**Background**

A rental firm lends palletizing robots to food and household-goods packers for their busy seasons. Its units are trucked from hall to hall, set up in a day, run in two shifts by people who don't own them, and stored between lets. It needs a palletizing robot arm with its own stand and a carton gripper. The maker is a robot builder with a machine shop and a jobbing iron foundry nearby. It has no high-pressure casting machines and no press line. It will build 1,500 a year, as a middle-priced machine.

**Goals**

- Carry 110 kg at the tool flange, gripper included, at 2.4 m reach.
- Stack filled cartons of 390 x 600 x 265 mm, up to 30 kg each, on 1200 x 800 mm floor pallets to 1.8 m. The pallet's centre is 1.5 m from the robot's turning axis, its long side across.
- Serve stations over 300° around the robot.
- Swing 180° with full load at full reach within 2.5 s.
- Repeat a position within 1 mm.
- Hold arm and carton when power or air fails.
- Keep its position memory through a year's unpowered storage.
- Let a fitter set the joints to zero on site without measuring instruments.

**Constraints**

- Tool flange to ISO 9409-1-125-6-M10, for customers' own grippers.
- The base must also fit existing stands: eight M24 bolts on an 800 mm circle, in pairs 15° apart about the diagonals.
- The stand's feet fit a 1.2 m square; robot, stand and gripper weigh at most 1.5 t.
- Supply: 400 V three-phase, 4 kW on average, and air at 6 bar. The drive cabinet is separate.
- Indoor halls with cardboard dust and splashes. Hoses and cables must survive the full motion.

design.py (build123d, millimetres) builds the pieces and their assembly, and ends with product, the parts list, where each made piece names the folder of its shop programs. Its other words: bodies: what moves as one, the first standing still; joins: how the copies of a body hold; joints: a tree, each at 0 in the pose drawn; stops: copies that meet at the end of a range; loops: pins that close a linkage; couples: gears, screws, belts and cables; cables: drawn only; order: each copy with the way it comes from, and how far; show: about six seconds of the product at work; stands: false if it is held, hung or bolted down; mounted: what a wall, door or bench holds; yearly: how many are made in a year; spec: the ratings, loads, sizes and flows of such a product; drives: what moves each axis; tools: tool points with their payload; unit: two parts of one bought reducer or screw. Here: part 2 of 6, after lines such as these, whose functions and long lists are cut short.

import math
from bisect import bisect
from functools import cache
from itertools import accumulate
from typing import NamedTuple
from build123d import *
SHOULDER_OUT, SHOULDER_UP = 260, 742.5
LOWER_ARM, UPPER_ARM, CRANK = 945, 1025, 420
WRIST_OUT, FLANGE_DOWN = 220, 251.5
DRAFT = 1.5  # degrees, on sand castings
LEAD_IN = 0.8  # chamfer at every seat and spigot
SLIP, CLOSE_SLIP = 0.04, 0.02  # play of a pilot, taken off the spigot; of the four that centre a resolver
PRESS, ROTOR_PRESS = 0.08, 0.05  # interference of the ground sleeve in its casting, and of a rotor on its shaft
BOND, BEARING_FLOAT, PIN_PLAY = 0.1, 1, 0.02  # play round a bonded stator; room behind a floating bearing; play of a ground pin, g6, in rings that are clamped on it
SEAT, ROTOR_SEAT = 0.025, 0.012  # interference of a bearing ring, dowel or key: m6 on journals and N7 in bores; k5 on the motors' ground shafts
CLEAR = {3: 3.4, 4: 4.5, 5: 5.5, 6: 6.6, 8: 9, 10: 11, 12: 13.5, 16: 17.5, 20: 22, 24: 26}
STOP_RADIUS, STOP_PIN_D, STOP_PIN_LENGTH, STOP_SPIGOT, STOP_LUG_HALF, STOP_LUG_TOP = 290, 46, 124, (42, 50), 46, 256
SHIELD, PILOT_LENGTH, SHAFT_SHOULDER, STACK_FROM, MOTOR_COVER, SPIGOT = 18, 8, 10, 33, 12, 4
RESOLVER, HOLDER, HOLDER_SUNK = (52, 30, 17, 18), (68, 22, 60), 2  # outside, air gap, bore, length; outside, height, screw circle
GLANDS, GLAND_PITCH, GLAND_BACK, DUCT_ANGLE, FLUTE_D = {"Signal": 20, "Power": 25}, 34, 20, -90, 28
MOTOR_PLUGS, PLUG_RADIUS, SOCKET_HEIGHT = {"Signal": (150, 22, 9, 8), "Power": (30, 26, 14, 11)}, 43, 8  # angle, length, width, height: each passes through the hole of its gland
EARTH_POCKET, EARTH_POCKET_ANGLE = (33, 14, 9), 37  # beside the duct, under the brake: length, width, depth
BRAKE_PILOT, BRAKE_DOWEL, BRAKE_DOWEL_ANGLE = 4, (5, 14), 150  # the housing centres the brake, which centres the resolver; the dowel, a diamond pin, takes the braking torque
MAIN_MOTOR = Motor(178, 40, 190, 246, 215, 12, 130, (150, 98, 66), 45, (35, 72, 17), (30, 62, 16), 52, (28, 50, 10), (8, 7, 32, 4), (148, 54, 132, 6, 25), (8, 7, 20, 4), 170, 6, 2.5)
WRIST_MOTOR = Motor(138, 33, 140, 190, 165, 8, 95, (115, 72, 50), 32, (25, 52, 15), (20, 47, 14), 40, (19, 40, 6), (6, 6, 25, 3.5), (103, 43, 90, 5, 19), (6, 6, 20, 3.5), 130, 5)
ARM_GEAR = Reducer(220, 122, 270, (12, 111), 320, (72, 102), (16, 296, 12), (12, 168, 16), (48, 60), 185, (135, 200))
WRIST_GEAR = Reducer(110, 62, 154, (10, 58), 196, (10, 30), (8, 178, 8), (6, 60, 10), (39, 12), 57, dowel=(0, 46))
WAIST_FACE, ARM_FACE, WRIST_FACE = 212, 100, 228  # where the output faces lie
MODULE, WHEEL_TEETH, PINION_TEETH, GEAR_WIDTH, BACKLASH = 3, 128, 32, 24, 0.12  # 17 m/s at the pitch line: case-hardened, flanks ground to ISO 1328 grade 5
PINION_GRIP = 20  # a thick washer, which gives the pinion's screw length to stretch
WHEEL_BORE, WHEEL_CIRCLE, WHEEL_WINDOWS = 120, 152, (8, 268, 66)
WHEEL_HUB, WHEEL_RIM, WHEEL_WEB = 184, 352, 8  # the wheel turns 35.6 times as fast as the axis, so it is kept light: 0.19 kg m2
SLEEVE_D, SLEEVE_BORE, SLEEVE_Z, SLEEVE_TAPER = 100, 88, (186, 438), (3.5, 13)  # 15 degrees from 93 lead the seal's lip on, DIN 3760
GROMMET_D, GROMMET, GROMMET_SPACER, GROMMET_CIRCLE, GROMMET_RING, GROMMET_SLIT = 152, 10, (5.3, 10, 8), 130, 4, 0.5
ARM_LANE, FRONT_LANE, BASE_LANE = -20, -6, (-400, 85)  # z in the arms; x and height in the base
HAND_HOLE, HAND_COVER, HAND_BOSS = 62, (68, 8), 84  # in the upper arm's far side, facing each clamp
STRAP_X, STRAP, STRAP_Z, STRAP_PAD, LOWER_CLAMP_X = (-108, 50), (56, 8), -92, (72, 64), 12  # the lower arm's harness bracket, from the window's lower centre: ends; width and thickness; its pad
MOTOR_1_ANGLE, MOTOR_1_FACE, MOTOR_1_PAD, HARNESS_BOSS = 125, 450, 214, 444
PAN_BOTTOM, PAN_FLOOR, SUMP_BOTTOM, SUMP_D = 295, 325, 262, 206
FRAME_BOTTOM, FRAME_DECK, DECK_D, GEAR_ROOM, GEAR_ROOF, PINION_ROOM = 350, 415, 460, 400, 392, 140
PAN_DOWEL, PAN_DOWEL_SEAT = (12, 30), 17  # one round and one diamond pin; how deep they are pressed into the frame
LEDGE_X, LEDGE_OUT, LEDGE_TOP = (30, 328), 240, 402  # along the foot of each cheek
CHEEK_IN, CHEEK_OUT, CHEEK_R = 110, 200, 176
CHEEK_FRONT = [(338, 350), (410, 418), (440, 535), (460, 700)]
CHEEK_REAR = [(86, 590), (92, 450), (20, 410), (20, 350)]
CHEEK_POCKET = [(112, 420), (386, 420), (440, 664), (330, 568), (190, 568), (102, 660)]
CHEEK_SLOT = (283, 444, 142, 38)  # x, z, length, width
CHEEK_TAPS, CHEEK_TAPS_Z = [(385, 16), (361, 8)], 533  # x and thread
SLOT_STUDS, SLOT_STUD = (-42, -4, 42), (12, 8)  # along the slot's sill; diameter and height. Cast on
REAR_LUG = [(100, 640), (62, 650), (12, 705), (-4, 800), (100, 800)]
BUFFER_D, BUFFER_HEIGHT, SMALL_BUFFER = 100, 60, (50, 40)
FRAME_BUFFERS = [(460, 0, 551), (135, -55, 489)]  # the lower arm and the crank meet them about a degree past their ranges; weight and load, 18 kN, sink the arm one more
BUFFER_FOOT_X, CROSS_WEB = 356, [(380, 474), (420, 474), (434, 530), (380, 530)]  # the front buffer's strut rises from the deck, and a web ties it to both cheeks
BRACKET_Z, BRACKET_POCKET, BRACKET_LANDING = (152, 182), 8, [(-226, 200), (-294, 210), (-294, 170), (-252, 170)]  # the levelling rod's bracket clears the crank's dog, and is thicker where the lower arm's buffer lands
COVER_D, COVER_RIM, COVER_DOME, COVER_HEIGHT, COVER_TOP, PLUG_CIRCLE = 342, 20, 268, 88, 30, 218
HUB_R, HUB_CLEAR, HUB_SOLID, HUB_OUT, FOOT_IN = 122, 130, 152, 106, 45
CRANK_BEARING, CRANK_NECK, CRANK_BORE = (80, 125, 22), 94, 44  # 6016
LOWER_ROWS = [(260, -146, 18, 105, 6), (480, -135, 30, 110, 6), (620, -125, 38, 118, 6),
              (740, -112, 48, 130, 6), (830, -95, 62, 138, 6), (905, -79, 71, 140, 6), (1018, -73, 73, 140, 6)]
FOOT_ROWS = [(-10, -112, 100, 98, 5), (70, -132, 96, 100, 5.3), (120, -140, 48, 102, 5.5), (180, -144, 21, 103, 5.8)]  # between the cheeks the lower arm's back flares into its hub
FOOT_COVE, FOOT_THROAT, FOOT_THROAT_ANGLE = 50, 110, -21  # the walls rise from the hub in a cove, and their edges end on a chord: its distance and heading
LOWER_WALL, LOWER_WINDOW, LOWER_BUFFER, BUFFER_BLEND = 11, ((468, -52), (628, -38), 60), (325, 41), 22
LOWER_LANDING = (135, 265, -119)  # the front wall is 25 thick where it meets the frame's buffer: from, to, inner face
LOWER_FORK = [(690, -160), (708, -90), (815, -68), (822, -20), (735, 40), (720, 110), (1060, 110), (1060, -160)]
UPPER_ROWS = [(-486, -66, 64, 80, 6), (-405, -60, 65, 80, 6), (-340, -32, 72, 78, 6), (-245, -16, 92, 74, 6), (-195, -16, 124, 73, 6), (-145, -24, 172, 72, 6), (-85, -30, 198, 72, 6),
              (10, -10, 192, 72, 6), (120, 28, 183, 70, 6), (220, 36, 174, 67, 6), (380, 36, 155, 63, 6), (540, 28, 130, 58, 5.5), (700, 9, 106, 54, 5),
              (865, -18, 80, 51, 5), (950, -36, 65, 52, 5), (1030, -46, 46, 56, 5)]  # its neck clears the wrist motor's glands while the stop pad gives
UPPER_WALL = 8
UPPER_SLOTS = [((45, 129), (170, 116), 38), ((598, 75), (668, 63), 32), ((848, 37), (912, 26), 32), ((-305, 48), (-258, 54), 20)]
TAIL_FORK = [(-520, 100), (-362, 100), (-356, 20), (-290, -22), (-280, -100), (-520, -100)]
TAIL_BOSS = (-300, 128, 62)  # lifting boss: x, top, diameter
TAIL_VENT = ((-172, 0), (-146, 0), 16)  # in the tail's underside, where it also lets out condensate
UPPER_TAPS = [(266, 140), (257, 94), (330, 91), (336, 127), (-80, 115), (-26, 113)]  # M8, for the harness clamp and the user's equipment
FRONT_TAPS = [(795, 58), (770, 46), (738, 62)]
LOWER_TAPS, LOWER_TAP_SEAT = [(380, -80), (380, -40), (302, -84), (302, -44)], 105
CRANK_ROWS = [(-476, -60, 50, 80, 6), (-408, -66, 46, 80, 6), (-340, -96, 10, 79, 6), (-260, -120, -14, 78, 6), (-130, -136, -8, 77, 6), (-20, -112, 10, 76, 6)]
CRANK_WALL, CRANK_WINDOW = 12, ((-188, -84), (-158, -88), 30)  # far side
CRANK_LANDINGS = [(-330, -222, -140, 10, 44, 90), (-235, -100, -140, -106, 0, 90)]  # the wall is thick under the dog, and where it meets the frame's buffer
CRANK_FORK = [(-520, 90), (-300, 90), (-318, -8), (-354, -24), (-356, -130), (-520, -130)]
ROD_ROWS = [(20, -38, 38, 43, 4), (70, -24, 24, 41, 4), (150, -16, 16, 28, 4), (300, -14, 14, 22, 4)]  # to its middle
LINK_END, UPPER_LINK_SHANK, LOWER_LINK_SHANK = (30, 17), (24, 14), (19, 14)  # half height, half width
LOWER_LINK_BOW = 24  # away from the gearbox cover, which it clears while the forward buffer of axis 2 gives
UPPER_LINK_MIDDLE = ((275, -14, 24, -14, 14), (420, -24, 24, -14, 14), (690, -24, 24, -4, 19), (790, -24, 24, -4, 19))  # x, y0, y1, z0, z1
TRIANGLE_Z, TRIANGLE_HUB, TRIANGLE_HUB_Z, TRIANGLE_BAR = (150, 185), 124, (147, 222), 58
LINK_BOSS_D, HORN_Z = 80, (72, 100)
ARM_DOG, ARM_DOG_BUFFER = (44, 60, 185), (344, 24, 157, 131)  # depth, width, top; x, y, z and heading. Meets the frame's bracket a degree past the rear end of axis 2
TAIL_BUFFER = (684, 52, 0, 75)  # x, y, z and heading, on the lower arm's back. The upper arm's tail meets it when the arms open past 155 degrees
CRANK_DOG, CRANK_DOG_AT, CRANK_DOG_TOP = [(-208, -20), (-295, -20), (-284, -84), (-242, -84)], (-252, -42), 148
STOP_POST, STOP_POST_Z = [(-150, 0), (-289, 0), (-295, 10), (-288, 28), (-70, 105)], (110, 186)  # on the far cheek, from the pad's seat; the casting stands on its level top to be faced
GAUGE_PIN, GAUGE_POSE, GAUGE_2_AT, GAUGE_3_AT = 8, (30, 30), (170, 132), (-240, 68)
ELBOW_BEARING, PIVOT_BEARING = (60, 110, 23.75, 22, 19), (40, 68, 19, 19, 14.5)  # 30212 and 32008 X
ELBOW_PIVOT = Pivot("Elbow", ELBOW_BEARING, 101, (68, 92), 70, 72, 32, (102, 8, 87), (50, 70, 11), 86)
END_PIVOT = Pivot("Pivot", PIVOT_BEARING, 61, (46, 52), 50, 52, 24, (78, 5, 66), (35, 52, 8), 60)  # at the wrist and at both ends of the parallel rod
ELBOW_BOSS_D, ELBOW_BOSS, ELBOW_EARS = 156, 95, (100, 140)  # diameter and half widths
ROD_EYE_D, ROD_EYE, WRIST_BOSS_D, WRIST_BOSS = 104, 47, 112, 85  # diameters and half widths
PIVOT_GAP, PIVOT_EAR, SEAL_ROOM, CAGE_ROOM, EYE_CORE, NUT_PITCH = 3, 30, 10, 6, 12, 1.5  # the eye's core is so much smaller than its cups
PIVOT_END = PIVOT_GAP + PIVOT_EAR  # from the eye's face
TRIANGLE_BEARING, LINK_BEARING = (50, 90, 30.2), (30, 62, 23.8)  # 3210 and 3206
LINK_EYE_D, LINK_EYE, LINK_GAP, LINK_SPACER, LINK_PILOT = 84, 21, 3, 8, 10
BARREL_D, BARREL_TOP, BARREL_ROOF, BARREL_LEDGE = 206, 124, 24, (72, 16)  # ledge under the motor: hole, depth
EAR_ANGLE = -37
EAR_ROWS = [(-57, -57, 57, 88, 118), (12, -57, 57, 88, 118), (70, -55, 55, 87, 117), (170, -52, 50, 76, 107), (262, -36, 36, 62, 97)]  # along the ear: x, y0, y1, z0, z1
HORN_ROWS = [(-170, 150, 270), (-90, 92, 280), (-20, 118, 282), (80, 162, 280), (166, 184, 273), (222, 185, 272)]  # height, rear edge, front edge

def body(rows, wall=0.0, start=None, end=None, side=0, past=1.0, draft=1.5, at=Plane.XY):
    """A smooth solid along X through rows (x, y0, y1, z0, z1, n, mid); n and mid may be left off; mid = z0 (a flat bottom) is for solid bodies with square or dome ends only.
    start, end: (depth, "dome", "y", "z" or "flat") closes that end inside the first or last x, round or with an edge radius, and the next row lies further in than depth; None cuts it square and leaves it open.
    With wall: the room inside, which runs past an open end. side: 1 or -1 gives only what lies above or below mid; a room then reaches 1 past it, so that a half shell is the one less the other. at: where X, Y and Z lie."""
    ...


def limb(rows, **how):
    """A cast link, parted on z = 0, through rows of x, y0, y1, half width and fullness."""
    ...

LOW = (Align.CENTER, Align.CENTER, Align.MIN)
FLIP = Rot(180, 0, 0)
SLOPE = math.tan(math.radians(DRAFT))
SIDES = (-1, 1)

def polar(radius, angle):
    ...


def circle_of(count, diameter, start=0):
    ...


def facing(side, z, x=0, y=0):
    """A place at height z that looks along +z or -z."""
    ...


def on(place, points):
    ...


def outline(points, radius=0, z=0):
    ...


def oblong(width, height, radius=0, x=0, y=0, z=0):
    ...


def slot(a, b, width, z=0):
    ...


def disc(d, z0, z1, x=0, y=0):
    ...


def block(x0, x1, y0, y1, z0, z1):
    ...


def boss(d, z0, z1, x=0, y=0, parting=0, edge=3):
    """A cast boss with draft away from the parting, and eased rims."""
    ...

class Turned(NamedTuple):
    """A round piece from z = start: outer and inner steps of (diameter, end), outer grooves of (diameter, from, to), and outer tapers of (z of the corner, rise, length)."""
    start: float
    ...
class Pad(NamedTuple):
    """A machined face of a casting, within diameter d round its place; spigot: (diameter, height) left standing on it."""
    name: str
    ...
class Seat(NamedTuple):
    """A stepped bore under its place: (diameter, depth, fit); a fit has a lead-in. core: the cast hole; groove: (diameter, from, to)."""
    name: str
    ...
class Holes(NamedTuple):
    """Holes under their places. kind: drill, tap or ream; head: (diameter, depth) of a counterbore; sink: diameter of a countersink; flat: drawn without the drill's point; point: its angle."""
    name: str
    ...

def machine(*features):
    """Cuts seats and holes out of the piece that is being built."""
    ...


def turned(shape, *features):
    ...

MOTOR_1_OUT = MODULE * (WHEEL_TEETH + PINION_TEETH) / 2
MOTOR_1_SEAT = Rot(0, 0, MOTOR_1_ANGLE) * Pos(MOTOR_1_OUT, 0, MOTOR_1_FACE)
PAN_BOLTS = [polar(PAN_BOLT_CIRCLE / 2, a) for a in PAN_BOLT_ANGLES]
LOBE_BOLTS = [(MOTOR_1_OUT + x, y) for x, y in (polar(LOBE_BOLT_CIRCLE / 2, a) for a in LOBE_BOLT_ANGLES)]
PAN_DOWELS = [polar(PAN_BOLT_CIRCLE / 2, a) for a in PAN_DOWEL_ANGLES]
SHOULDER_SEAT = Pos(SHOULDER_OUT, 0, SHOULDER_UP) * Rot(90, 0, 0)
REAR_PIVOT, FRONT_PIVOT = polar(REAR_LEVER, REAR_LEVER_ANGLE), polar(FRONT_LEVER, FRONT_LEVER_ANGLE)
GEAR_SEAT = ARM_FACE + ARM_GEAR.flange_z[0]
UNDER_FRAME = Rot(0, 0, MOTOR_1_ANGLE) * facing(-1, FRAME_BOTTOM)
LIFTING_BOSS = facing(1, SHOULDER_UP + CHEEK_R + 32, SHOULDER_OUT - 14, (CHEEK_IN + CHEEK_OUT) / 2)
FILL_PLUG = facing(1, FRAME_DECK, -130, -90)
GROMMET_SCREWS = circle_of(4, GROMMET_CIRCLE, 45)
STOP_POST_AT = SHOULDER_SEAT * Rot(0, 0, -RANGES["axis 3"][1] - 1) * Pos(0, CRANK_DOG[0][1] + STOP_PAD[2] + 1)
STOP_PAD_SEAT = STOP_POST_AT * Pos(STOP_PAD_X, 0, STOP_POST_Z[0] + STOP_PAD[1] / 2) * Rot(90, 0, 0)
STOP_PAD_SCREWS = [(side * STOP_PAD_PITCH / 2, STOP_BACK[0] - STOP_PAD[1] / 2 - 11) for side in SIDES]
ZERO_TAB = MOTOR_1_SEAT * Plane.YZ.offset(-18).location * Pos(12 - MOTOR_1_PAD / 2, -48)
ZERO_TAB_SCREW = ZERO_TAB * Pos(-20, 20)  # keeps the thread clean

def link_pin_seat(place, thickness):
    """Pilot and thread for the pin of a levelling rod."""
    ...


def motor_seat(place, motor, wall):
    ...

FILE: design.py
FRAME_CUTS = [
    Pad("joint face", facing(-1, FRAME_BOTTOM), DECK_D + 4, GEAR_ROOM),
    Pad("joint face at the motor", UNDER_FRAME * Pos(MOTOR_1_OUT, 0), SUMP_D + 4, PINION_ROOM),
    Pad("stop pin face", facing(-1, FRAME_BOTTOM, STOP_RADIUS), 60),
    Seat("sleeve seal seat", facing(-1, GEAR_ROOF), [(SLEEVE_D + 20, 14, True)], SLEEVE_D + 8),
    Holes("pan screws", on(UNDER_FRAME, PAN_BOLTS + LOBE_BOLTS), 12, 24, "tap"),
    Holes("dowels", on(UNDER_FRAME, PAN_DOWELS), PAN_DOWEL[0], PAN_DOWEL_SEAT, "ream"),
    Seat("stop pin socket", facing(-1, FRAME_BOTTOM, STOP_RADIUS), [(STOP_SPIGOT[0], STOP_SPIGOT[1] + 2, True)]),
    Pad("motor face", MOTOR_1_SEAT, MAIN_MOTOR.flange_d - 2, MAIN_MOTOR.pilot - 12),
    *motor_seat(MOTOR_1_SEAT, MAIN_MOTOR, 30),
    Holes("grommet screws", on(Pos(0, 0, HARNESS_BOSS), GROMMET_SCREWS), 5, 10, "tap"),
    Holes("buffer studs", [Pos(*p) for p in FRAME_BUFFERS], 16, 28, "tap"),
    Holes("stop pin screw", [facing(1, FRAME_DECK, STOP_RADIUS)], CLEAR[12], FRAME_DECK - FRAME_BOTTOM - STOP_SPIGOT[1] - 2, through=True, head=(24, 2)),
    Holes("fill plug", [FILL_PLUG], 20, FRAME_DECK - GEAR_ROOF, "tap", True, (28, 2), 1.5),
    *[cut for side in SIDES for cut in (
        Seat("reducer seat", SHOULDER_SEAT * facing(side, side * CHEEK_OUT), [(ARM_GEAR.flange + 2, CHEEK_OUT - GEAR_SEAT, False), (ARM_GEAR.body, CHEEK_OUT - GEAR_SEAT + 17, True)], ARM_GEAR.body - 8),
        Holes("reducer screws", on(SHOULDER_SEAT * facing(side, side * GEAR_SEAT), circle_of(*ARM_GEAR.case_bolts[:2], 11.25)), 12, 30, "tap"))],
    *link_pin_seat(SHOULDER_SEAT * facing(1, TRIANGLE_Z[1], *REAR_PIVOT), 55),
    Holes("sling screw", [LIFTING_BOSS], 16, 24, "tap"),
    Holes("stop pad screws", on(STOP_PAD_SEAT, STOP_PAD_SCREWS), 8, 16, "tap"),
    Holes("tab screw", [ZERO_TAB_SCREW], 8, 13, "tap"),
    Holes("gauge hole of axis 2", [SHOULDER_SEAT * facing(1, STOP_POST_Z[1], *GAUGE_2_AT)], GAUGE_PIN, STOP_POST_Z[1] - STOP_POST_Z[0], "ream", True),
    Holes("gauge hole of axis 3", [SHOULDER_SEAT * facing(1, BRACKET_Z[1], *GAUGE_3_AT)], GAUGE_PIN, BRACKET_Z[1] - BRACKET_Z[0], "ream", True),
    *(Holes("fork lift pocket screws", [Pos(x, side * CHEEK_OUT, CHEEK_TAPS_Z) * Rot(-90 * side, 0, 0) for side in SIDES], d, 14, "tap", True) for x, d in CHEEK_TAPS),
]


def cheek_plan():
    """One cheek, seen from the side: x forward, y up."""
    rim = [Vector(SHOULDER_OUT, SHOULDER_UP) + Vector(polar(CHEEK_R, a)) for a in (22, 100, 180)]
    corners = [rim[2], *CHEEK_REAR, *CHEEK_FRONT, rim[0]]
    face = Face(Wire([Edge.make_three_point_arc(*rim), *(Edge.make_line(a, b) for a, b in zip(corners, corners[1:]))]))
    return face.fillet_2d(60, [v for v in face.vertices() if FRAME_DECK < v.Y < SHOULDER_UP - 1])


@cache
def frame_skin():
    with BuildPart() as cheek:
        extrude(Plane.XZ.offset(CHEEK_IN) * cheek_plan(), CHEEK_OUT - CHEEK_IN, dir=(0, -1, 0))
        fillet([e for e in cheek.edges() if e.bounding_box().size.Y < 1 and e.center().Z > FRAME_BOTTOM + 1], 11)
    with BuildPart() as bracket:  # carries the lower levelling rod
        corners = [(-20, 168), (REAR_PIVOT[0] - 10, REAR_PIVOT[1] + 36), (REAR_PIVOT[0] - 24, REAR_PIVOT[1] - 24), (-160, -50)]
        extrude(outline(corners, 8, BRACKET_Z[0]), BRACKET_Z[1] - BRACKET_Z[0])
        fillet(bracket.edges().filter_by(Plane.XY), 5)
        for z in (BRACKET_Z[0], BRACKET_Z[1] - BRACKET_POCKET):
            extrude(outline([(-105, 150), (-250, 166), (-178, 40)], 12, z), BRACKET_POCKET, mode=Mode.SUBTRACT)
        extrude(outline(BRACKET_LANDING, 4, BRACKET_Z[1] + 1), -SMALL_BUFFER[0])
        add(boss(LINK_BOSS_D + 4, TRIANGLE_Z[1] - 55, TRIANGLE_Z[1], *REAR_PIVOT, parting=TRIANGLE_Z[1] - 28))
    with BuildPart() as lug:  # calibration lug and its two ribs
        extrude(Plane.XZ.offset(-CHEEK_IN - 4) * outline(REAR_LUG, 10), -42)
        fillet(lug.edges().filter_by(Plane.XZ), 5)
        for x, z in ((32, 815), (92, 820)):
            extrude(Plane.XZ.offset(-CHEEK_IN - 9) * Pos(x, z) * Rot(0, 0, 52) * oblong(92, 24, 6), -32)
    with BuildPart() as pad:
        extrude(oblong(MOTOR_1_PAD, MOTOR_1_PAD, 34), FRAME_BOTTOM - MOTOR_1_FACE)
        fillet(pad.edges().group_by(Axis.Z)[-1], 6)
    with BuildPart() as skin:
        add(disc(DECK_D, FRAME_BOTTOM, FRAME_DECK))
        fillet(skin.edges().group_by(Axis.Z)[-1], 18)
        add(boss(GROMMET_D + 10, FRAME_DECK - 5, HARNESS_BOSS, parting=FRAME_DECK - 5))
        fillet(skin.edges(Select.NEW), 6)
        extrude(Plane.XZ * outline([(100, FRAME_BOTTOM), (CHEEK_FRONT[0][0] - 6, FRAME_BOTTOM), (CHEEK_FRONT[1][0] - 9, FRAME_DECK), (100, FRAME_DECK)]), CHEEK_IN + 20, both=True)
        add([cheek.part, cheek.part.translate((0, CHEEK_IN + CHEEK_OUT, 0)), SHOULDER_SEAT * bracket.part, lug.part, MOTOR_1_SEAT * pad.part])
        loft([oblong(LEDGE_X[1] - LEDGE_X[0] - inset, 2 * (LEDGE_OUT - inset), 24, (sum(LEDGE_X) - inset) / 2, 0, z) for inset, z in ((32, FRAME_BOTTOM), (0, LEDGE_TOP - 16), (0, LEDGE_TOP))], ruled=True)
        extrude(ZERO_TAB * oblong(64, 68, 12), -22)
        extrude(STOP_POST_AT * outline(STOP_POST, 0, STOP_POST_Z[0]), STOP_POST_Z[1] - STOP_POST_Z[0])
        for x, y, z in FRAME_BUFFERS:
            add(Solid.make_loft([Wire.make_circle(BUFFER_D / 2, Plane((min(x, BUFFER_FOOT_X), y, FRAME_DECK - 5))),
                                 *(Wire.make_circle(BUFFER_D / 2 - 1, Plane((x, y, level))) for level in (z - 16, z))], ruled=True))
        extrude(Plane.XZ * outline(CROSS_WEB, 10), CHEEK_IN + 12, both=True)
        with Locations(LIFTING_BOSS * Pos(0, 0, -44)):
            Cone(36, 20, 44, align=LOW)
    return skin.part


@cache
def frame_room():
    x, z, length, width = CHEEK_SLOT
    with BuildPart() as room:
        add(disc(GEAR_ROOM, FRAME_BOTTOM - 10, GEAR_ROOF))
        add(disc(PINION_ROOM, FRAME_BOTTOM - 10, MOTOR_1_FACE - 30, *polar(MOTOR_1_OUT, MOTOR_1_ANGLE)))
        add(disc(SLEEVE_D + 8, GEAR_ROOF, MOTOR_1_FACE))
        for x, y, z in FRAME_BUFFERS:
            foot = min(x, BUFFER_FOOT_X)
            add(Solid.make_loft([Wire.make_circle(29, Plane(at)) for at in ((foot, y, FRAME_BOTTOM - 10), (foot, y, FRAME_DECK - 5), (foot + 0.75 * (x - foot), y, z - 46))], ruled=True))
        for side in SIDES:
            wall = Plane.XZ.offset(side * (CHEEK_IN + CHEEK_OUT) / 2)
            extrude(wall * outline(CHEEK_POCKET, 14), (CHEEK_OUT - CHEEK_IN) / 2 - 14, both=True)
            extrude(wall * slot((x - (length - width) / 2, z), (x + (length - width) / 2, z), width), 60, dir=(0, -side, 0))
            add([disc(SLOT_STUD[0], z - width / 2, z - width / 2 + SLOT_STUD[1], x + along, side * (7 - CHEEK_OUT)) for along in SLOT_STUDS], mode=Mode.SUBTRACT)
            extrude(wall * slot((x - (length - width) / 2, z), (x, z), width), 46, dir=(0, side, 0))
            add(SHOULDER_SEAT * facing(side, 0) * disc(ARM_GEAR.body + 5, CHEEK_IN - 1, GEAR_SEAT - 16))
            extrude(oblong(110, 60, 18, 305, side * 85, FRAME_BOTTOM - 10), FRAME_DECK - FRAME_BOTTOM - 8)
    return room.part


def make_frame():
    with BuildPart() as frame:
        add(frame_skin())
        add(frame_room(), mode=Mode.SUBTRACT)
        machine(*FRAME_CUTS)
    return frame.part


COVER_PLUGS = on(Pos(0, 0, COVER_HEIGHT), circle_of(2, PLUG_CIRCLE, 90))
COVER_SCREWS = circle_of(*ARM_GEAR.case_bolts[:2], 11.25)
COVER_CUTS = [
    Pad("joint face", facing(-1, 0), COVER_D, ARM_GEAR.body - 28),
    Seat("reducer pilot", facing(-1, 0), [(ARM_GEAR.body, 10, True)], ARM_GEAR.body - 28),
    Holes("reducer screws", on(facing(1, COVER_RIM), COVER_SCREWS), CLEAR[12], COVER_RIM, through=True, head=(21, 6)),
    Pad("motor face", facing(1, COVER_HEIGHT), COVER_DOME, MAIN_MOTOR.pilot - 12),
    *motor_seat(facing(1, COVER_HEIGHT), MAIN_MOTOR, COVER_TOP),
    Holes("oil plugs", COVER_PLUGS, 20, COVER_TOP, "tap", True, fine=1.5),
]


@cache
def gearbox_cover_skin():
    with BuildPart() as skin:
        add(boss(COVER_D, 0, COVER_RIM, edge=4))
        add(boss(COVER_DOME, 0, COVER_HEIGHT, edge=5))
        fillet([e for e in skin.edges().filter_by(GeomType.CIRCLE) if abs(e.center().Z - COVER_RIM) < 0.1 and e.radius < COVER_DOME / 2], 3)
    return skin.part


def gearbox_cover_room():
    return boss(ARM_GEAR.body - 22, -20, COVER_HEIGHT - COVER_TOP, parting=-20, edge=1)


def make_gearbox_cover():
    with BuildPart() as cover:
        add(gearbox_cover_skin())
        add(gearbox_cover_room(), mode=Mode.SUBTRACT)
        machine(*COVER_CUTS)
    return cover.part


# ================================================================ arms
def output_seat(side):
    """Where a hub bears on its reducer."""
    return [Pad("hub face", facing(side, side * HUB_OUT), 2 * HUB_R, ARM_GEAR.output - 20),
            Seat("reducer pilot", facing(side, side * HUB_OUT), [(ARM_GEAR.output, HUB_OUT - ARM_FACE, True)]),
            Holes("reducer screws", on(facing(side, side * ARM_FACE), circle_of(*ARM_GEAR.output_bolts[:2])), 16, 30, "tap")]


def grease_ports(boss_d, x, toward):
    """Inlet and outlet of an eye."""
    return [Pos(x, 0) * Rot(0, 0, toward + side * 25) * Pos(boss_d / 2, 0) * Rot(0, 90, 0) for side in SIDES]


def bearing_pair(x, half, boss_d, pivot, toward):
    """Seats of two opposed taper roller bearings and their seals, room for the cages, and the grease ports."""
    _, outside, width, *_ = pivot.bearing
    core, floor = outside - EYE_CORE, SEAL_ROOM + width
    return [*(cut for side in SIDES for cut in (Pad("boss face", facing(side, side * half, x), boss_d, core),
                                                Seat("bearing seat", facing(side, side * half, x), [(outside - SEAT, floor, True), (pivot.shoulder, floor + CAGE_ROOM, False)], core))),
            Holes("grease plugs", grease_ports(boss_d, x, toward), 10, (boss_d - core) / 2 + 1, "tap", True, fine=1)]


def flange_screws(pivot):
    return circle_of(4, pivot.flange[2], 45)


def ear_seats(x, eye, outside, pivot):
    """The pin's seat in a fork round an eye, both given by their half widths: the nut lies in the near ear and the pin's flange in the far one."""
    top, floor = outside + 3, eye + pivot.ear
    return [*(Seat("pin seat", facing(side, side * top, x), [(recess, top - floor, False), (pivot.seat, top - eye - 1, True)]) for side, recess in zip(SIDES, (pivot.recess, pivot.flange[0] + 2))),
            Holes("pin screws", on(facing(1, floor, x), flange_screws(pivot)), 6, 14, "tap")]


def wall_taps(points, face, depth, head=()):
    return Holes("equipment holes", [facing(-1, -face, *p) for p in points], 8, depth, "tap", True, head)


def gauge_hole(point, turn, face, depth, through=False):
    """Takes the gauge pin from the frame's hole at that point when the link is turned so far."""
    return Holes("gauge hole", [Rot(0, 0, -turn) * facing(1, face, *point)], GAUGE_PIN, depth, "ream", through)


DOG_SEAT, TAIL_STOP_SEAT = (Pos(*at) * Rot(0, 0, angle) * Rot(0, 90 - lean, 0) for (*at, angle), lean in ((ARM_DOG_BUFFER, DRAFT), (TAIL_BUFFER, 0)))
WINDOW_AXIS = Plane(LOWER_WINDOW[0], x_dir=Vector(LOWER_WINDOW[1]) - Vector(LOWER_WINDOW[0]), z_dir=(0, 0, 1)).location
DOG_TOP = Pad("dog", Pos(*ARM_DOG_BUFFER[:2]) * facing(1, ARM_DOG[2], *polar(-ARM_DOG[0] / 2, ARM_DOG_BUFFER[3])), 76)
LOWER_ARM_CUTS = [
    *output_seat(-1),
    Seat("crank bearing seat", facing(1, 3 - FOOT_IN), [(CRANK_BEARING[1] + 25, 3, False), (CRANK_BEARING[1], CRANK_BEARING[2] + 3 + BEARING_FLOAT, True)], CRANK_BEARING[1] - 15),
    *ear_seats(LOWER_ARM, ELBOW_BOSS, ELBOW_EARS[1], ELBOW_PIVOT),
    wall_taps(LOWER_TAPS[2:], LOWER_TAP_SEAT + 5, 22, (14, 5)),
    Holes("harness bracket screws", [facing(-1, -LOWER_TAP_SEAT - 5, *p) for p in LOWER_TAPS[:2]], CLEAR[8], 22, through=True, head=(14, 5)),
    gauge_hole(GAUGE_2_AT, 90 - GAUGE_POSE[0], 104, 24, True),
    DOG_TOP,
    Holes("small buffer studs", [DOG_SEAT, TAIL_STOP_SEAT], 10, 19, "tap"),
    Holes("buffer stud", [Pos(*LOWER_BUFFER) * Rot(-90, 0, 0)], 16, 40, "tap", True),
]


@cache
def lower_arm_skin():
    with BuildPart() as skin:
        add(limb(FOOT_ROWS + LOWER_ROWS, end=(73, "z")))
        add(boss(2 * HUB_R, -HUB_OUT, HUB_OUT))
        add([Pos(*LOWER_BUFFER) * Rot(90, 0, 0) * Solid.make_cone(BUFFER_D / 2, BUFFER_D / 2 + BUFFER_BLEND, 30), TAIL_STOP_SEAT * disc(SMALL_BUFFER[0], -30, 0)])
        x, y, z, angle = ARM_DOG_BUFFER
        loft([Pos(x, y) * Rot(0, 0, angle) * oblong(ARM_DOG[0] + 2 * SLOPE * (z - level), ARM_DOG[1] + 2 * SLOPE * (z - level), 5, -ARM_DOG[0] / 2, 0, level) for level in (0, ARM_DOG[2])])
    return skin.part


def crank_hub_room():
    """In the lower arm's foot."""
    floor, top = 3 - FOOT_IN, HUB_OUT + 20
    with BuildPart() as throat:
        add(block(-HUB_SOLID, FOOT_THROAT, -HUB_SOLID, HUB_SOLID, floor, top))
        fillet(throat.edges().group_by(Axis.Z)[0].sort_by(Axis.X)[-1], FOOT_COVE)
    with BuildPart() as room:
        add(disc(2 * HUB_CLEAR, floor, top))
        fillet(room.edges().sort_by(Axis.Z)[0], FOOT_COVE)
        add(throat.part.rotate(Axis.Z, FOOT_THROAT_ANGLE))
    return room.part


@cache
def lower_arm_rooms():
    """The hollow, the fork, the room of the crank's hub, the bore of the foot, and the side windows."""
    rows = [(x, y0, y1, min(half, ELBOW_EARS[0] + 6), n) for x, y0, y1, half, n in LOWER_ROWS[:-2]]
    foot = disc(2 * HUB_SOLID, -HUB_OUT - 10, 0) - block(0, 2 * HUB_SOLID, -94, -34, ARM_LANE - 19, 0)  # solid, but for the harness's way
    hollow = limb([(45, -126, 16, 99, 5.5), (120, -140, 16, 102, 5.5), *rows], wall=LOWER_WALL) - foot - TAIL_STOP_SEAT * disc(30, -32, 0)
    hollow -= [block(*LOWER_LANDING[:2], -160, LOWER_LANDING[2], -HUB_OUT, HUB_OUT), WINDOW_AXIS * Solid.extrude(oblong(*STRAP_PAD, 8, STRAP_X[0] + STRAP_PAD[0] / 2 - 4, 0, STRAP_Z), (0, 0, -10))]
    return [hollow, Solid.extrude(outline(LOWER_FORK, 20, -ELBOW_EARS[0]), (0, 0, 2 * ELBOW_EARS[0])), crank_hub_room(),
            disc(CRANK_BEARING[1] - 15, -HUB_OUT - 20, 0), Solid.extrude(slot(*LOWER_WINDOW, -135), (0, 0, 270))]


def make_lower_arm():
    with BuildPart() as arm:
        add(lower_arm_skin())
        for room in lower_arm_rooms():
            add(room, mode=Mode.SUBTRACT)
        machine(*LOWER_ARM_CUTS)
    return arm.part


CRANK_CUTS = [*output_seat(1), Pad("bearing spigot", facing(-1, -FOOT_IN), 104, spigot=(CRANK_BEARING[0] + SEAT, CRANK_BEARING[2])),
              *ear_seats(-CRANK, ROD_EYE, ROD_EYE + PIVOT_END, END_PIVOT), Pad("dog", facing(1, CRANK_DOG_TOP, *CRANK_DOG_AT), 108), gauge_hole(GAUGE_3_AT, -GAUGE_POSE[1], CRANK_DOG_TOP, 16)]


@cache
def crank_skin():
    with BuildPart() as skin:
        add(limb(CRANK_ROWS, start=(56, "z")))
        add(boss(2 * HUB_R, -FOOT_IN, HUB_OUT))
        extrude(outline(CRANK_DOG, 5, CRANK_DOG_TOP), 30 - CRANK_DOG_TOP, taper=-DRAFT)
    return skin.part


@cache
def crank_rooms():
    """The hollow and its window, the fork, the room of the lower arm's foot, and the bore of the hub."""
    hollow = limb([(-325, -102, -14, 79, 6), *CRANK_ROWS[3:5], (-60, -124, 0, 76, 6)], wall=CRANK_WALL) - disc(2 * HUB_SOLID, -20, HUB_OUT)  # its end leaves a full wall under the fork's floor
    for landing in CRANK_LANDINGS:
        hollow -= block(*landing)
    return [hollow, Solid.extrude(slot(*CRANK_WINDOW), (0, 0, 100)), Solid.extrude(outline(CRANK_FORK, 15, -ROD_EYE - PIVOT_GAP), (0, 0, 2 * (ROD_EYE + PIVOT_GAP))),
            disc(2 * HUB_CLEAR, -100, 2) - disc(CRANK_NECK, -FOOT_IN, 2), disc(120, 24, HUB_OUT + 20)]


def make_crank():
    with BuildPart() as crank:
        add(crank_skin())
        for room in crank_rooms():
            add(room, mode=Mode.SUBTRACT)
        revolve(Turned(-FOOT_IN - CRANK_BEARING[2], [(CRANK_BEARING[0] + SEAT, 5 - FOOT_IN)]).sketch(), Axis.Z)
        add(disc(CRANK_BORE, -100, 30), mode=Mode.SUBTRACT)
        machine(*CRANK_CUTS)
    return crank.part


HAND_HOLES = [facing(1, z, x, y + 3) for (x, y), z in ((FRONT_TAPS[1], 57), (UPPER_TAPS[1], 71))]
UPPER_ARM_CUTS = [*bearing_pair(0, ELBOW_BOSS, ELBOW_BOSS_D, ELBOW_PIVOT, -120), *bearing_pair(UPPER_ARM, WRIST_BOSS, WRIST_BOSS_D, END_PIVOT, 50),
                  *ear_seats(-CRANK, ROD_EYE, ROD_EYE + PIVOT_END, END_PIVOT), wall_taps(UPPER_TAPS, 73, 26), wall_taps(FRONT_TAPS, 55, 14),
                  *(Seat("hand hole", place, [(*HAND_COVER, True), (HAND_HOLE, 24, False)]) for place in HAND_HOLES)]


@cache
def upper_arm_skin():
    x, top, d = TAIL_BOSS
    with BuildPart() as skin:
        add(limb(UPPER_ROWS, start=(65, "z")))
        add([boss(ELBOW_BOSS_D, -ELBOW_BOSS, ELBOW_BOSS), boss(WRIST_BOSS_D, -WRIST_BOSS, WRIST_BOSS, UPPER_ARM)])
        add([place * boss(HAND_BOSS, -24, 0, parting=-24, edge=2) for place in HAND_HOLES])
        loft([oblong(d - abs(z) / 8, 56 - abs(z) / 8, 9, x, top - 28, z) for z in (-18, 0, 18)], ruled=True)
    return skin.part


@cache
def upper_arm_rooms():
    """The hollow, the tail's fork, the cable mouth ahead of the elbow, the bores, the sling eye, the vent and the side slots."""
    hollow = limb([(-325, -28, 74, 77, 6), *UPPER_ROWS[3:-1]], wall=UPPER_WALL) - disc(ELBOW_BOSS_D - 20, -ELBOW_BOSS, ELBOW_BOSS)
    return [hollow, Solid.extrude(outline(TAIL_FORK, 15, -ROD_EYE - PIVOT_GAP), (0, 0, 2 * (ROD_EYE + PIVOT_GAP))), Solid.extrude(Plane.XZ * oblong(120, 76, 20, 150), (0, 70, 0)),
            disc(ELBOW_BEARING[1] - EYE_CORE, -ELBOW_BOSS - 20, ELBOW_BOSS + 20), disc(PIVOT_BEARING[1] - EYE_CORE, -WRIST_BOSS - 20, WRIST_BOSS + 20, UPPER_ARM),
            disc(20, -40, 40, TAIL_BOSS[0], TAIL_BOSS[1] - 22), Solid.extrude(Plane.XZ * slot(*TAIL_VENT), (0, -40, 0)), *(Solid.extrude(slot(*s, -92), (0, 0, 184)) for s in UPPER_SLOTS)]


def make_upper_arm():
    with BuildPart() as arm:
        add(upper_arm_skin())
        for room in upper_arm_rooms():
            add(room, mode=Mode.SUBTRACT)
        machine(*UPPER_ARM_CUTS)
    return arm.part


PARALLEL_ROD_CUTS = [cut for x, toward in ((0, 180), (LOWER_ARM, 0)) for cut in bearing_pair(x, ROD_EYE, ROD_EYE_D, END_PIVOT, toward)]


@cache
def parallel_rod_skin():
    with BuildPart() as skin:
        add(limb([*ROD_ROWS, *((LOWER_ARM - x, *rest) for x, *rest in ROD_ROWS[::-1])]))
        add([boss(ROD_EYE_D, -ROD_EYE, ROD_EYE, x) for x in (0, LOWER_ARM)])
    return skin.part


def parallel_rod_rooms():
    return [disc(PIVOT_BEARING[1] - EYE_CORE, -ROD_EYE - 20, ROD_EYE + 20, x) for x in (0, LOWER_ARM)]


def make_parallel_rod():
    with BuildPart() as rod:
        add(parallel_rod_skin())
        add(parallel_rod_rooms(), mode=Mode.SUBTRACT)
        machine(*PARALLEL_ROD_CUTS)
    return rod.part


# ================================================================ levelling linkage
LINK_SEAT = 2 * LINK_EYE + LINK_GAP - LINK_SPACER  # depth of the bearing's shoulder


def link_cuts(length, open_sides):
    ring = LINK_SEAT - LINK_BEARING[2]  # DIN 472 groove
    return [*(Pad("eye face", facing(side, side * LINK_EYE, x), LINK_EYE_D) for side in SIDES for x in (0, length)),
            *(Seat("bearing seat", facing(side, side * LINK_EYE, x), [(LINK_BEARING[1] - SEAT, LINK_SEAT, True)], LINK_BEARING[1] - 8, (65, ring - 2.15, ring)) for x, side in zip((0, length), open_sides))]


LOWER_LINK_CUTS, UPPER_LINK_CUTS = link_cuts(LOWER_ARM, (1, 1)), link_cuts(UPPER_ARM, (-1, 1))


@cache
def link_skin(length, shank, bow, middle):
    """middle: rows that take the place of the plain shank between its two necks."""
    near = [(x, rise - high, rise + high, -wide, wide) for x, rise, (high, wide) in ((20, 0, LINK_END), (130, bow / 2, shank), (300, bow, shank))]
    far = [(length - x, *rest) for x, *rest in near[::-1]]
    with BuildPart() as skin:
        add(body([(*row, 3.5, 0) for row in (*near[:2], *(middle or (near[2], far[0])), *far[1:])], draft=2))
        add([boss(LINK_EYE_D, -LINK_EYE, LINK_EYE, x, edge=2) for x in (0, length)])
    return skin.part


def link_rooms(length):
    return [disc(LINK_BEARING[1] - 8, -LINK_EYE - 20, LINK_EYE + 20, x) for x in (0, length)]


def levelling_rod(length, shank, cuts, bow=0, middle=()):
    with BuildPart() as rod:
        add(link_skin(length, shank, bow, middle))
        add(link_rooms(length), mode=Mode.SUBTRACT)
        machine(*cuts)
    return rod.part


def make_lower_link():
    return levelling_rod(LOWER_ARM, LOWER_LINK_SHANK, LOWER_LINK_CUTS, LOWER_LINK_BOW)


def make_upper_link():
    return levelling_rod(UPPER_ARM, UPPER_LINK_SHANK, UPPER_LINK_CUTS, middle=UPPER_LINK_MIDDLE)


TRIANGLE_MID, TRIANGLE_THICK = sum(TRIANGLE_Z) / 2, TRIANGLE_Z[1] - TRIANGLE_Z[0]
TRIANGLE_SHOULDER = TRIANGLE_HUB_Z[0] + 5
TRIANGLE_RING = TRIANGLE_HUB_Z[1] - TRIANGLE_SHOULDER - TRIANGLE_BEARING[2]
TRIANGLE_CUTS = [
    *link_pin_seat(facing(1, TRIANGLE_Z[1], *REAR_PIVOT), TRIANGLE_THICK), *link_pin_seat(facing(-1, TRIANGLE_Z[0], *FRONT_PIVOT), TRIANGLE_THICK),
    Pad("hub face", facing(1, TRIANGLE_HUB_Z[1]), TRIANGLE_HUB, TRIANGLE_BEARING[1] - 10),
    Seat("bearing seat", facing(1, TRIANGLE_HUB_Z[1]), [(TRIANGLE_BEARING[1] - SEAT, TRIANGLE_HUB_Z[1] - TRIANGLE_SHOULDER, True)], TRIANGLE_BEARING[1] - 10, (93.5, TRIANGLE_RING - 3.15, TRIANGLE_RING)),
]

@cache
def triangle_skin():
    corners = [(0, 0), FRONT_PIVOT, REAR_PIVOT]
    half, high = TRIANGLE_BAR / 2, TRIANGLE_THICK / 2 - 4
    bar = outline([(half, 0), (half - 1, high - 4), (half - 5, high), (5 - half, high), (1 - half, high - 4), (-half, 0), (1 - half, 4 - high), (5 - half, -high), (half - 5, -high), (half - 1, 4 - high)])
    with BuildPart() as skin:
        add(boss(TRIANGLE_HUB, *TRIANGLE_HUB_Z, parting=TRIANGLE_MID))
        for a, b in zip(corners, corners[1:] + corners[:1]):
            run = Vector(b) - Vector(a)
            extrude(Plane((*a, TRIANGLE_MID), x_dir=(-run.Y, run.X, 0), z_dir=run) * bar, run.length)
        add([boss(LINK_BOSS_D, *TRIANGLE_Z, *p, parting=TRIANGLE_MID) for p in corners[1:]])
    return skin.part


def triangle_rooms():
    return [disc(TRIANGLE_BEARING[1] - 10, TRIANGLE_HUB_Z[0] - 20, TRIANGLE_HUB_Z[1] + 20)]


def make_triangle():
    with BuildPart() as triangle:
        add(triangle_skin())
        add(triangle_rooms(), mode=Mode.SUBTRACT)
        machine(*TRIANGLE_CUTS)
    return triangle.part


# ================================================================ wrist
def on_axis_4(down):
    return Pos(WRIST_OUT, -down) * Rot(-90, 0, 0)


BARREL_BOTTOM = WRIST_FACE - WRIST_GEAR.flange_z[1]
GREASE_PLUGS = [on_axis_4(BARREL_TOP + BARREL_ROOF + 9) * Rot(0, 0, side * 25) * Pos(BARREL_D / 2 - 1, 0) * Rot(0, 90, 0) for side in SIDES]  # inlet and outlet
TILT_HOUSING_CUTS = [
    Pad("reducer face", on_axis_4(BARREL_BOTTOM) * FLIP, BARREL_D, WRIST_GEAR.body - 8),
    Seat("reducer pilot", on_axis_4(BARREL_BOTTOM) * FLIP, [(WRIST_GEAR.body, 30, True)], WRIST_GEAR.body - 8),
    Holes("reducer screws", on(on_axis_4(BARREL_BOTTOM) * FLIP, circle_of(*WRIST_GEAR.case_bolts[:2])), 8, 22, "tap"),
    Seat("motor pilot", on_axis_4(BARREL_TOP), [(WRIST_MOTOR.pilot, PILOT_LENGTH + 2, True)], WRIST_MOTOR.pilot - 6),
    Holes("motor screws", on(on_axis_4(BARREL_TOP), circle_of(4, WRIST_MOTOR.bolt_circle, 45)), WRIST_MOTOR.bolt, 20, "tap"),
    Holes("grease plugs", GREASE_PLUGS, 10, 30, "tap", True, fine=1),
    Holes("gauge hole", [on_axis_4(BARREL_BOTTOM - 40) * Pos(BARREL_D / 2 - 1, 0) * Rot(0, 90, 0)], GAUGE_PIN, 12, "ream", flat=True),
    *ear_seats(0, WRIST_BOSS, WRIST_BOSS + PIVOT_END, END_PIVOT), *link_pin_seat(facing(1, HORN_Z[1] + 2, *FRONT_PIVOT), HORN_Z[1] - HORN_Z[0] + 2),
]


@cache
def tilt_housing_skin():
    slant = Plane.XY.rotated((0, 0, EAR_ANGLE))
    with BuildPart() as skin:
        add(on_axis_4(BARREL_BOTTOM) * boss(BARREL_D, 0, BARREL_BOTTOM - BARREL_TOP, edge=4))
        for side in SIDES:
            add(body([(x, y0, y1, *sorted((side * z0, side * z1)), 7) for x, y0, y1, z0, z1 in EAR_ROWS], start=(57, "z"), at=slant))
        add(body([(y, -front, -rear, HORN_Z[0] + 1, HORN_Z[1] - 1 - 14 * (y < -100), 6) for y, rear, front in HORN_ROWS], end=(43, "z"), at=Plane.XY.rotated((0, 0, 90))))
        add(boss(LINK_BOSS_D - 10, HORN_Z[0], HORN_Z[1] + 2, *FRONT_PIVOT, parting=sum(HORN_Z) / 2, edge=1))
        extrude(slant * slot((92, -36), (195, -36), 16), 90, both=True)  # web between the ears
    return skin.part


def tilt_housing_rooms():
    """The grease room, the way of the input gear, and the room that the motor's flange needs between the ears."""
    return [on_axis_4(BARREL_BOTTOM) * disc(WRIST_GEAR.body - 8, -10, BARREL_BOTTOM - BARREL_TOP - BARREL_ROOF),
            on_axis_4(BARREL_TOP) * (disc(WRIST_MOTOR.pilot - 6, -BARREL_LEDGE[1], 10) + disc(BARREL_LEDGE[0], -BARREL_ROOF - 1, 0)),
            on_axis_4(BARREL_TOP) * Solid.extrude(oblong(BARREL_D, WRIST_MOTOR.flange + 6, 12), (0, 0, 60))]


def make_tilt_housing():
    with BuildPart() as housing:
        add(tilt_housing_skin())
        add(tilt_housing_rooms(), mode=Mode.SUBTRACT)
        machine(*TILT_HOUSING_CUTS)
    return housing.part


# ================================================================ servo motors
def octagon(across, corner, z):
    half = across / 2
    return outline([tuple(Vector(p).rotate(Axis.Z, 90 * k))[:2] for k in range(4) for p in ((half, half - corner), (half - corner, half))], min(10, round(corner)), z)


def motor_plan(motor, z):
    """The housing and its cover narrow by one degree from the flange."""
    lean = (z - SHIELD) * math.tan(math.radians(1.1))
    return octagon(motor.across - 2 * lean, motor.corner - 0.58 * lean, z)


def fluted_plan(motor, z):
    """The grooves give the key its way to the flange screws."""
    plan = motor_plan(motor, z)
    corner = plan.rotate(Axis.Z, 45).bounding_box().max.X
    for flute in rounds(FLUTE_D, circle_of(4, 2 * (corner - motor.flute) + FLUTE_D, 45)) * bool(motor.flute):
        plan -= flute.translate((0, 0, z))
    return plan.face()


def flange_plan(motor, z):
    return octagon(motor.flange - 2 * SLOPE * (SHIELD - z), motor.flange - motor.flange_d / math.sqrt(2), z)


def o_ring_groove(d, middle):
    """For a cord of 2.5, squeezed to 2."""
    return d - 4, middle - 1.6, middle + 1.6


def motor_room(motor):
    return motor.brake[0] + 8


def duct_place(motor):
    return polar(motor.stator[0] / 2 - 11, DUCT_ANGLE)


def earth_place(motor):
    length, _, depth = EARTH_POCKET
    return Pos(*duct_place(motor), motor.stations[2] - depth) * Rot(0, 0, EARTH_POCKET_ANGLE) * Pos(length, 0) * Rot(0, 0, 180)


def earth_pocket(motor):
    length, width, depth = EARTH_POCKET
    return earth_place(motor) * Solid.extrude(slot((0, 0), (length, 0), width), (0, 0, depth + BRAKE_PILOT + 4))


def plug_place(kind):
    """On the brake's back."""
    return Rot(0, 0, MOTOR_PLUGS[kind][0]) * Pos(PLUG_RADIUS, 0) * Rot(0, 0, 90)


def socket_screws(kind):
    return [(side * (MOTOR_PLUGS[kind][1] / 2 + 3.5), 0) for side in SIDES]


def gland_places(motor):
    z = motor.stations[4] - GLAND_BACK
    return [Pos(side * GLAND_PITCH / 2, motor_plan(motor, z).bounding_box().min.Y, z) * Rot(88.9, 0, 0) for side in SIDES]


def tie_places(motor, side, z):
    return on(facing(side, z), circle_of(4, motor.tie_circle, 45))


def brake_screws(motor):
    return circle_of(3, motor.brake[2], 90)


def brake_dowel(motor):
    return polar(motor.brake[2] / 2, BRAKE_DOWEL_ANGLE)


def housing_shape(motor):
    stack, winding, wall, _, end = motor.stations
    return Turned(SHIELD, [(motor.across - 12, end)], [(motor.stator[0] + BOND, stack), (motor.stator[0] - 4, winding), (motor.rear[1], wall - 4 + BEARING_FLOAT), (motor.rear[1] - 8, wall),
                                                       (motor.brake[0], wall + BRAKE_PILOT), (motor_room(motor), end)])


def housing_holes(motor):
    _, winding, wall, _, end = motor.stations
    return [Holes("shield and cover screws", tie_places(motor, -1, SHIELD) + tie_places(motor, 1, end), motor.tie, 16, "tap"),
            Holes("brake screws", on(facing(1, wall), brake_screws(motor)), motor.brake[3], wall - winding, "tap", True),
            Holes("brake dowel", [facing(1, wall, *brake_dowel(motor))], BRAKE_DOWEL[0] - SEAT, BRAKE_DOWEL[1] / 2, "ream", flat=True),
            Holes("duct for the winding's leads", [facing(1, wall, *duct_place(motor))], 12, wall - winding, through=True),
            Holes("earth screw", [earth_place(motor)], 5, wall - winding - EARTH_POCKET[2], "tap", True),
            *(Holes("cable gland", [place], thread, 21, "tap", True, fine=1.5) for place, thread in zip(gland_places(motor), GLANDS.values()))]


def motor_housing(motor):
    end = motor.stations[4]
    with BuildPart() as housing:
        loft([fluted_plan(motor, SHIELD), fluted_plan(motor, end)])
        add(disc(motor.across - 16, 0, end), mode=Mode.SUBTRACT)
        revolve(housing_shape(motor).sketch(), Axis.Z)
        add(earth_pocket(motor), mode=Mode.SUBTRACT)
        machine(*housing_holes(motor))
    return housing.part


def shield_shape(motor):
    top = SHIELD + SPIGOT
    shoulder = top - motor.front[2]
    return Turned(-PILOT_LENGTH, [(motor.pilot - SLIP, 0), (motor.flange - 8, SHIELD), (motor.stator[0] + BOND - SLIP, top)],
                  [(motor.seal_d, shoulder - 2), (motor.front[1] - 8, shoulder), (motor.front[1] - SEAT, top)], [o_ring_groove(motor.pilot, -PILOT_LENGTH / 2)])


def shield_holes(motor):
    return [Holes("flange screws", on(facing(1, SHIELD), circle_of(4, motor.bolt_circle, 45)), CLEAR[motor.bolt], SHIELD, through=True),
            Holes("housing screws", tie_places(motor, -1, 0), CLEAR[motor.tie], SHIELD, through=True, head=(motor.tie + 5, 7))]


def motor_shield(motor):
    with BuildPart() as shield:
        loft([flange_plan(motor, 0), flange_plan(motor, SHIELD)])
        add(disc(motor.flange - 14, 0, SHIELD), mode=Mode.SUBTRACT)
        revolve(shield_shape(motor).sketch(), Axis.Z)
        machine(*shield_holes(motor))
    return shield.part


def lid_shape(motor):
    end = motor.stations[4]
    return Turned(end - PILOT_LENGTH, [(motor_room(motor) - SLIP, end), (motor.across - 14, end + MOTOR_COVER - 4)], grooves=[o_ring_groove(motor_room(motor), end - PILOT_LENGTH / 2)])


def lid_room(motor):
    low = motor.stations[4] - 2 * PILOT_LENGTH
    return boss(motor_room(motor) - 16, low, motor.stations[4] + MOTOR_COVER - 7, parting=low)


def lid_screws(motor):
    return Holes("screws", tie_places(motor, 1, motor.stations[4] + MOTOR_COVER), CLEAR[motor.tie], MOTOR_COVER, through=True, head=(motor.tie + 4.5, 5))


def motor_cover(motor):
    end = motor.stations[4]
    with BuildPart() as cover:
        loft([motor_plan(motor, end), motor_plan(motor, end + MOTOR_COVER)])
        revolve(lid_shape(motor).sketch(), Axis.Z)
        add(lid_room(motor), mode=Mode.SUBTRACT)
        machine(lid_screws(motor))
    return cover.part


HOLDER_SCREWS = circle_of(3, HOLDER[2], 90)
RESOLVER_HOLDER = Turned(-HOLDER_SUNK, [(HOLDER[0] - CLOSE_SLIP, HOLDER[1])], [(RESOLVER[0] - 6, HOLDER[1] - RESOLVER[3]), (RESOLVER[0] + CLOSE_SLIP, HOLDER[1])])
HOLDER_HOLES = Holes("screws", on(facing(1, HOLDER[1]), HOLDER_SCREWS), CLEAR[3], HOLDER[1] + HOLDER_SUNK, through=True)


def make_resolver_holder():
    """Centred on the brake's back, so that the cover comes off without touching the resolver's setting. The fits leave the stator 0.04 off the rotor at most, in a gap of 0.3."""
    return turned(RESOLVER_HOLDER, HOLDER_HOLES)


def shaft_shape(motor):
    stack, winding, wall, brake, end = motor.stations
    return Turned(-SHAFT_SHOULDER - motor.end[1], [(motor.end[0], -SHAFT_SHOULDER), (motor.front[0] + ROTOR_SEAT, SHIELD + SPIGOT), (motor.front[0] + 7, SHIELD + SPIGOT + 3), (motor.rotor_seat + 8, STACK_FROM),
                                                   (motor.rotor_seat + ROTOR_PRESS, stack), (motor.rear[0] + 7, winding), (motor.rear[0] + ROTOR_SEAT, wall), (motor.brake[4], brake + 4), (RESOLVER[2] - CLOSE_SLIP, end - 4)])


def key_places(motor):
    """The output key and the brake's key: each lies on the floor of its keyway, along the shaft."""
    return [Plane((0, d / 2 - key[3], z), x_dir=(0, 0, 1), z_dir=(0, 1, 0)).location
            for d, key, z in ((motor.end[0], motor.key, -SHAFT_SHOULDER - motor.end[1] / 2 + 3), (motor.brake[4], motor.brake_key, motor.stations[2] + 16))]


def shaft_thread(motor):
    return Holes("pinion screw", [facing(-1, -SHAFT_SHOULDER - motor.end[1])], motor.end[2], 23, "tap")


def motor_shaft(motor):
    with BuildPart() as shaft:
        revolve(shaft_shape(motor).sketch(), Axis.Z)
        for place, key in zip(key_places(motor), (motor.key, motor.brake_key)):
            add(place * parallel_key((key[0] - SEAT, *key[1:])), mode=Mode.SUBTRACT)
        machine(shaft_thread(motor))
    return shaft.part


def make_main_motor_housing():
    return motor_housing(MAIN_MOTOR)


def make_main_motor_shield():
    return motor_shield(MAIN_MOTOR)


def make_main_motor_cover():
    return motor_cover(MAIN_MOTOR)


def make_main_motor_shaft():
    return motor_shaft(MAIN_MOTOR)


def make_wrist_motor_housing():
    return motor_housing(WRIST_MOTOR)


def make_wrist_motor_shield():
    return motor_shield(WRIST_MOTOR)


def make_wrist_motor_cover():
    return motor_cover(WRIST_MOTOR)


def make_wrist_motor_shaft():
    return motor_shaft(WRIST_MOTOR)


# ================================================================ gears and turned pieces
def gear_plan(teeth, z):
    """Involute teeth of 20 degrees, one of them on +x."""
    pitch = MODULE * teeth / 2
    base, root, tip = pitch * math.cos(math.radians(20)), pitch - 1.25 * MODULE, pitch + MODULE
    involute = lambda r: math.degrees(math.tan(math.acos(min(base / r, 1))) - math.acos(min(base / r, 1)))
    half = lambda r: math.degrees((math.pi * MODULE / 2 - BACKLASH) / 2 / pitch) + involute(pitch) - involute(r)
    flank = lambda k, side: [Vector(*polar(r, 360 * k / teeth + side * half(r)), z) for r in (root, pitch, tip)]
    edges = []
    for k in range(teeth):
        up, down = flank(k, -1), flank(k, 1)[::-1]
        edges += [Edge.make_three_point_arc(*up), Edge.make_line(up[2], down[0]), Edge.make_three_point_arc(*down), Edge.make_line(down[2], flank(k + 1, -1)[0])]
    return Face(Wire(edges))


def hub_keyway(d, key, z0, z1):
    return block(-key[0] / 2, key[0] / 2, 0, d / 2 + key[1] - key[3] + 0.3, z0, z1)


WHEEL_HOLES = circle_of(*WHEEL_WINDOWS[:2])
CENTRE_GEAR_CUTS = [Seat("bore", facing(-1, 0), [(WHEEL_BORE, GEAR_WIDTH + 0.5, True)], WHEEL_BORE - 8),
                    Holes("screws", on(facing(1, GEAR_WIDTH), circle_of(6, WHEEL_CIRCLE)), CLEAR[8], GEAR_WIDTH, through=True, head=(15, 9))]
PINION_FACE = FRAME_BOTTOM - MOTOR_1_FACE - 2
PINION_SEAT = -SHAFT_SHOULDER - MAIN_MOTOR.end[1] - 1
PINION_BLANK = Turned(PINION_FACE, [(MODULE * (PINION_TEETH + 2), PINION_FACE + GEAR_WIDTH + 4), (62, -SHAFT_SHOULDER)], [(46, PINION_SEAT), (MAIN_MOTOR.end[0] + 0.02, -SHAFT_SHOULDER)])


def make_centre_gear():
    with BuildPart() as gear:
        extrude(gear_plan(WHEEL_TEETH, 0), GEAR_WIDTH)
        add(disc(WHEEL_RIM, WHEEL_WEB, GEAR_WIDTH) - disc(WHEEL_HUB, WHEEL_WEB, GEAR_WIDTH), mode=Mode.SUBTRACT)
        with Locations(*WHEEL_HOLES):
            Cylinder(WHEEL_WINDOWS[2] / 2, GEAR_WIDTH, align=LOW, mode=Mode.SUBTRACT)
        machine(*CENTRE_GEAR_CUTS)
    return gear.part


def make_pinion():
    with BuildPart() as pinion:
        revolve(PINION_BLANK.sketch(), Axis.Z)
        extrude(gear_plan(PINION_TEETH, PINION_FACE), -PINION_FACE, mode=Mode.INTERSECT)
        add(hub_keyway(MAIN_MOTOR.end[0], MAIN_MOTOR.key, PINION_SEAT, 0).rotate(Axis.Z, -90), mode=Mode.SUBTRACT)
    return pinion.part


def pin_shape(pivot, eye, *beyond):
    """From the near end: thread, seat of sleeve and cones, seal track, seat in the far ear, flange.
    A cone of 30 degrees behind the thread lifts the spacer, however low it lies, onto the seat."""
    floor = eye + pivot.ear
    thread, _, nut = pivot.nut
    rise = (pivot.bearing[0] - thread - 1) / 2
    return Turned(-floor - nut - 2, [(thread, 3 - floor), (pivot.bearing[0] - PIN_PLAY, eye - SEAL_ROOM), (pivot.track, eye + PIVOT_GAP), (pivot.seat - PIN_PLAY, floor), (pivot.flange[0], floor + pivot.flange[1]), *beyond],
                  grooves=[(thread - 2.4, -1 - floor, 3 - floor)], tapers=[(3 - floor, rise, rise / math.tan(math.radians(30)))])


def pin_screws(pivot, eye):
    return Holes("flange screws", on(facing(1, eye + pivot.ear + pivot.flange[1]), flange_screws(pivot)), CLEAR[6], pivot.flange[1], through=True)


def puller_thread(pin):
    return Holes("puller thread", [facing(-1, pin.start)], 20, 12, "tap", fine=1.5)


def sleeve_shape(pivot):
    """From the eye's face. It slides in the near ear, so that the nut does not bend the fork."""
    return Turned(-SEAL_ROOM, [(pivot.track, PIVOT_GAP), (pivot.seat - PIN_PLAY, pivot.ear + 1)], [(pivot.bearing[0], pivot.ear + 1)])


def spacer_shape(pivot, eye):
    """Ground to the measured pair of bearings for 0.02 of preload. The nut clamps sleeve, cones and spacer solid, and its force passes by the rollers."""
    half, (ends, collar) = eye - SEAL_ROOM - pivot.bearing[3], pivot.spacer
    return Turned(-half, [(ends, -8), (collar, 8), (ends, half)], [(pivot.bearing[0] + 0.2, half)])


CLAMP_WASHER_AT, CAP_SPIGOT = TRIANGLE_SHOULDER + TRIANGLE_BEARING[2], 20
ROD_PIN, WRIST_PIN = pin_shape(END_PIVOT, ROD_EYE), pin_shape(END_PIVOT, WRIST_BOSS)
ELBOW_PIN = pin_shape(ELBOW_PIVOT, ELBOW_BOSS, (60, TRIANGLE_SHOULDER), (TRIANGLE_BEARING[0] - PIN_PLAY, CLAMP_WASHER_AT - 0.7))
CAP_SEAT, CLAMP_THREAD = Holes("cap seat", [facing(-1, ELBOW_PIN.start)], CAP_SPIGOT, PILOT_LENGTH + 2, "ream", sink=CAP_SPIGOT + 2 * LEAD_IN, flat=True), Holes("clamp screw", [facing(1, ELBOW_PIN.outer[-1][1])], 16, 28, "tap")
PIVOT_SLEEVE, ELBOW_SLEEVE = sleeve_shape(END_PIVOT), sleeve_shape(ELBOW_PIVOT)
ROD_SPACER, WRIST_SPACER, ELBOW_SPACER = spacer_shape(END_PIVOT, ROD_EYE), spacer_shape(END_PIVOT, WRIST_BOSS), spacer_shape(ELBOW_PIVOT, ELBOW_BOSS)
ELBOW_CAP = Turned(-PILOT_LENGTH, [(CAP_SPIGOT + 0.1, 0), (80, 5)])
CLAMP_WASHER = Turned(0, [(60, 6)], [(CLEAR[16], 6)])
PINION_WASHER = Turned(0, [(44, PINION_GRIP)], [(CLEAR[10], PINION_GRIP)])
LINK_CLAMP = LINK_SPACER + LINK_BEARING[2]
LINK_PIN = Turned(-LINK_PILOT, [(LINK_BEARING[0] - PIN_PLAY, LINK_CLAMP), (38, LINK_CLAMP + 4.2)], [(CLEAR[12], 23), (20, LINK_CLAMP + 4.2)])
LINK_SPACER_RING = Turned(0, [(50, LINK_SPACER - 1.5), (39, LINK_SPACER)], [(LINK_BEARING[0] + 0.2, LINK_SPACER)])
SLEEVE = Turned(SLEEVE_Z[0], [(SLEEVE_D + PRESS, WAIST_FACE), (SLEEVE_D + 8, WAIST_FACE + 6), (SLEEVE_D, SLEEVE_Z[1])], [(SLEEVE_BORE, SLEEVE_Z[1])], [o_ring_groove(SLEEVE_D, WAIST_FACE - 8)],
                [(SLEEVE_Z[1], *SLEEVE_TAPER)])
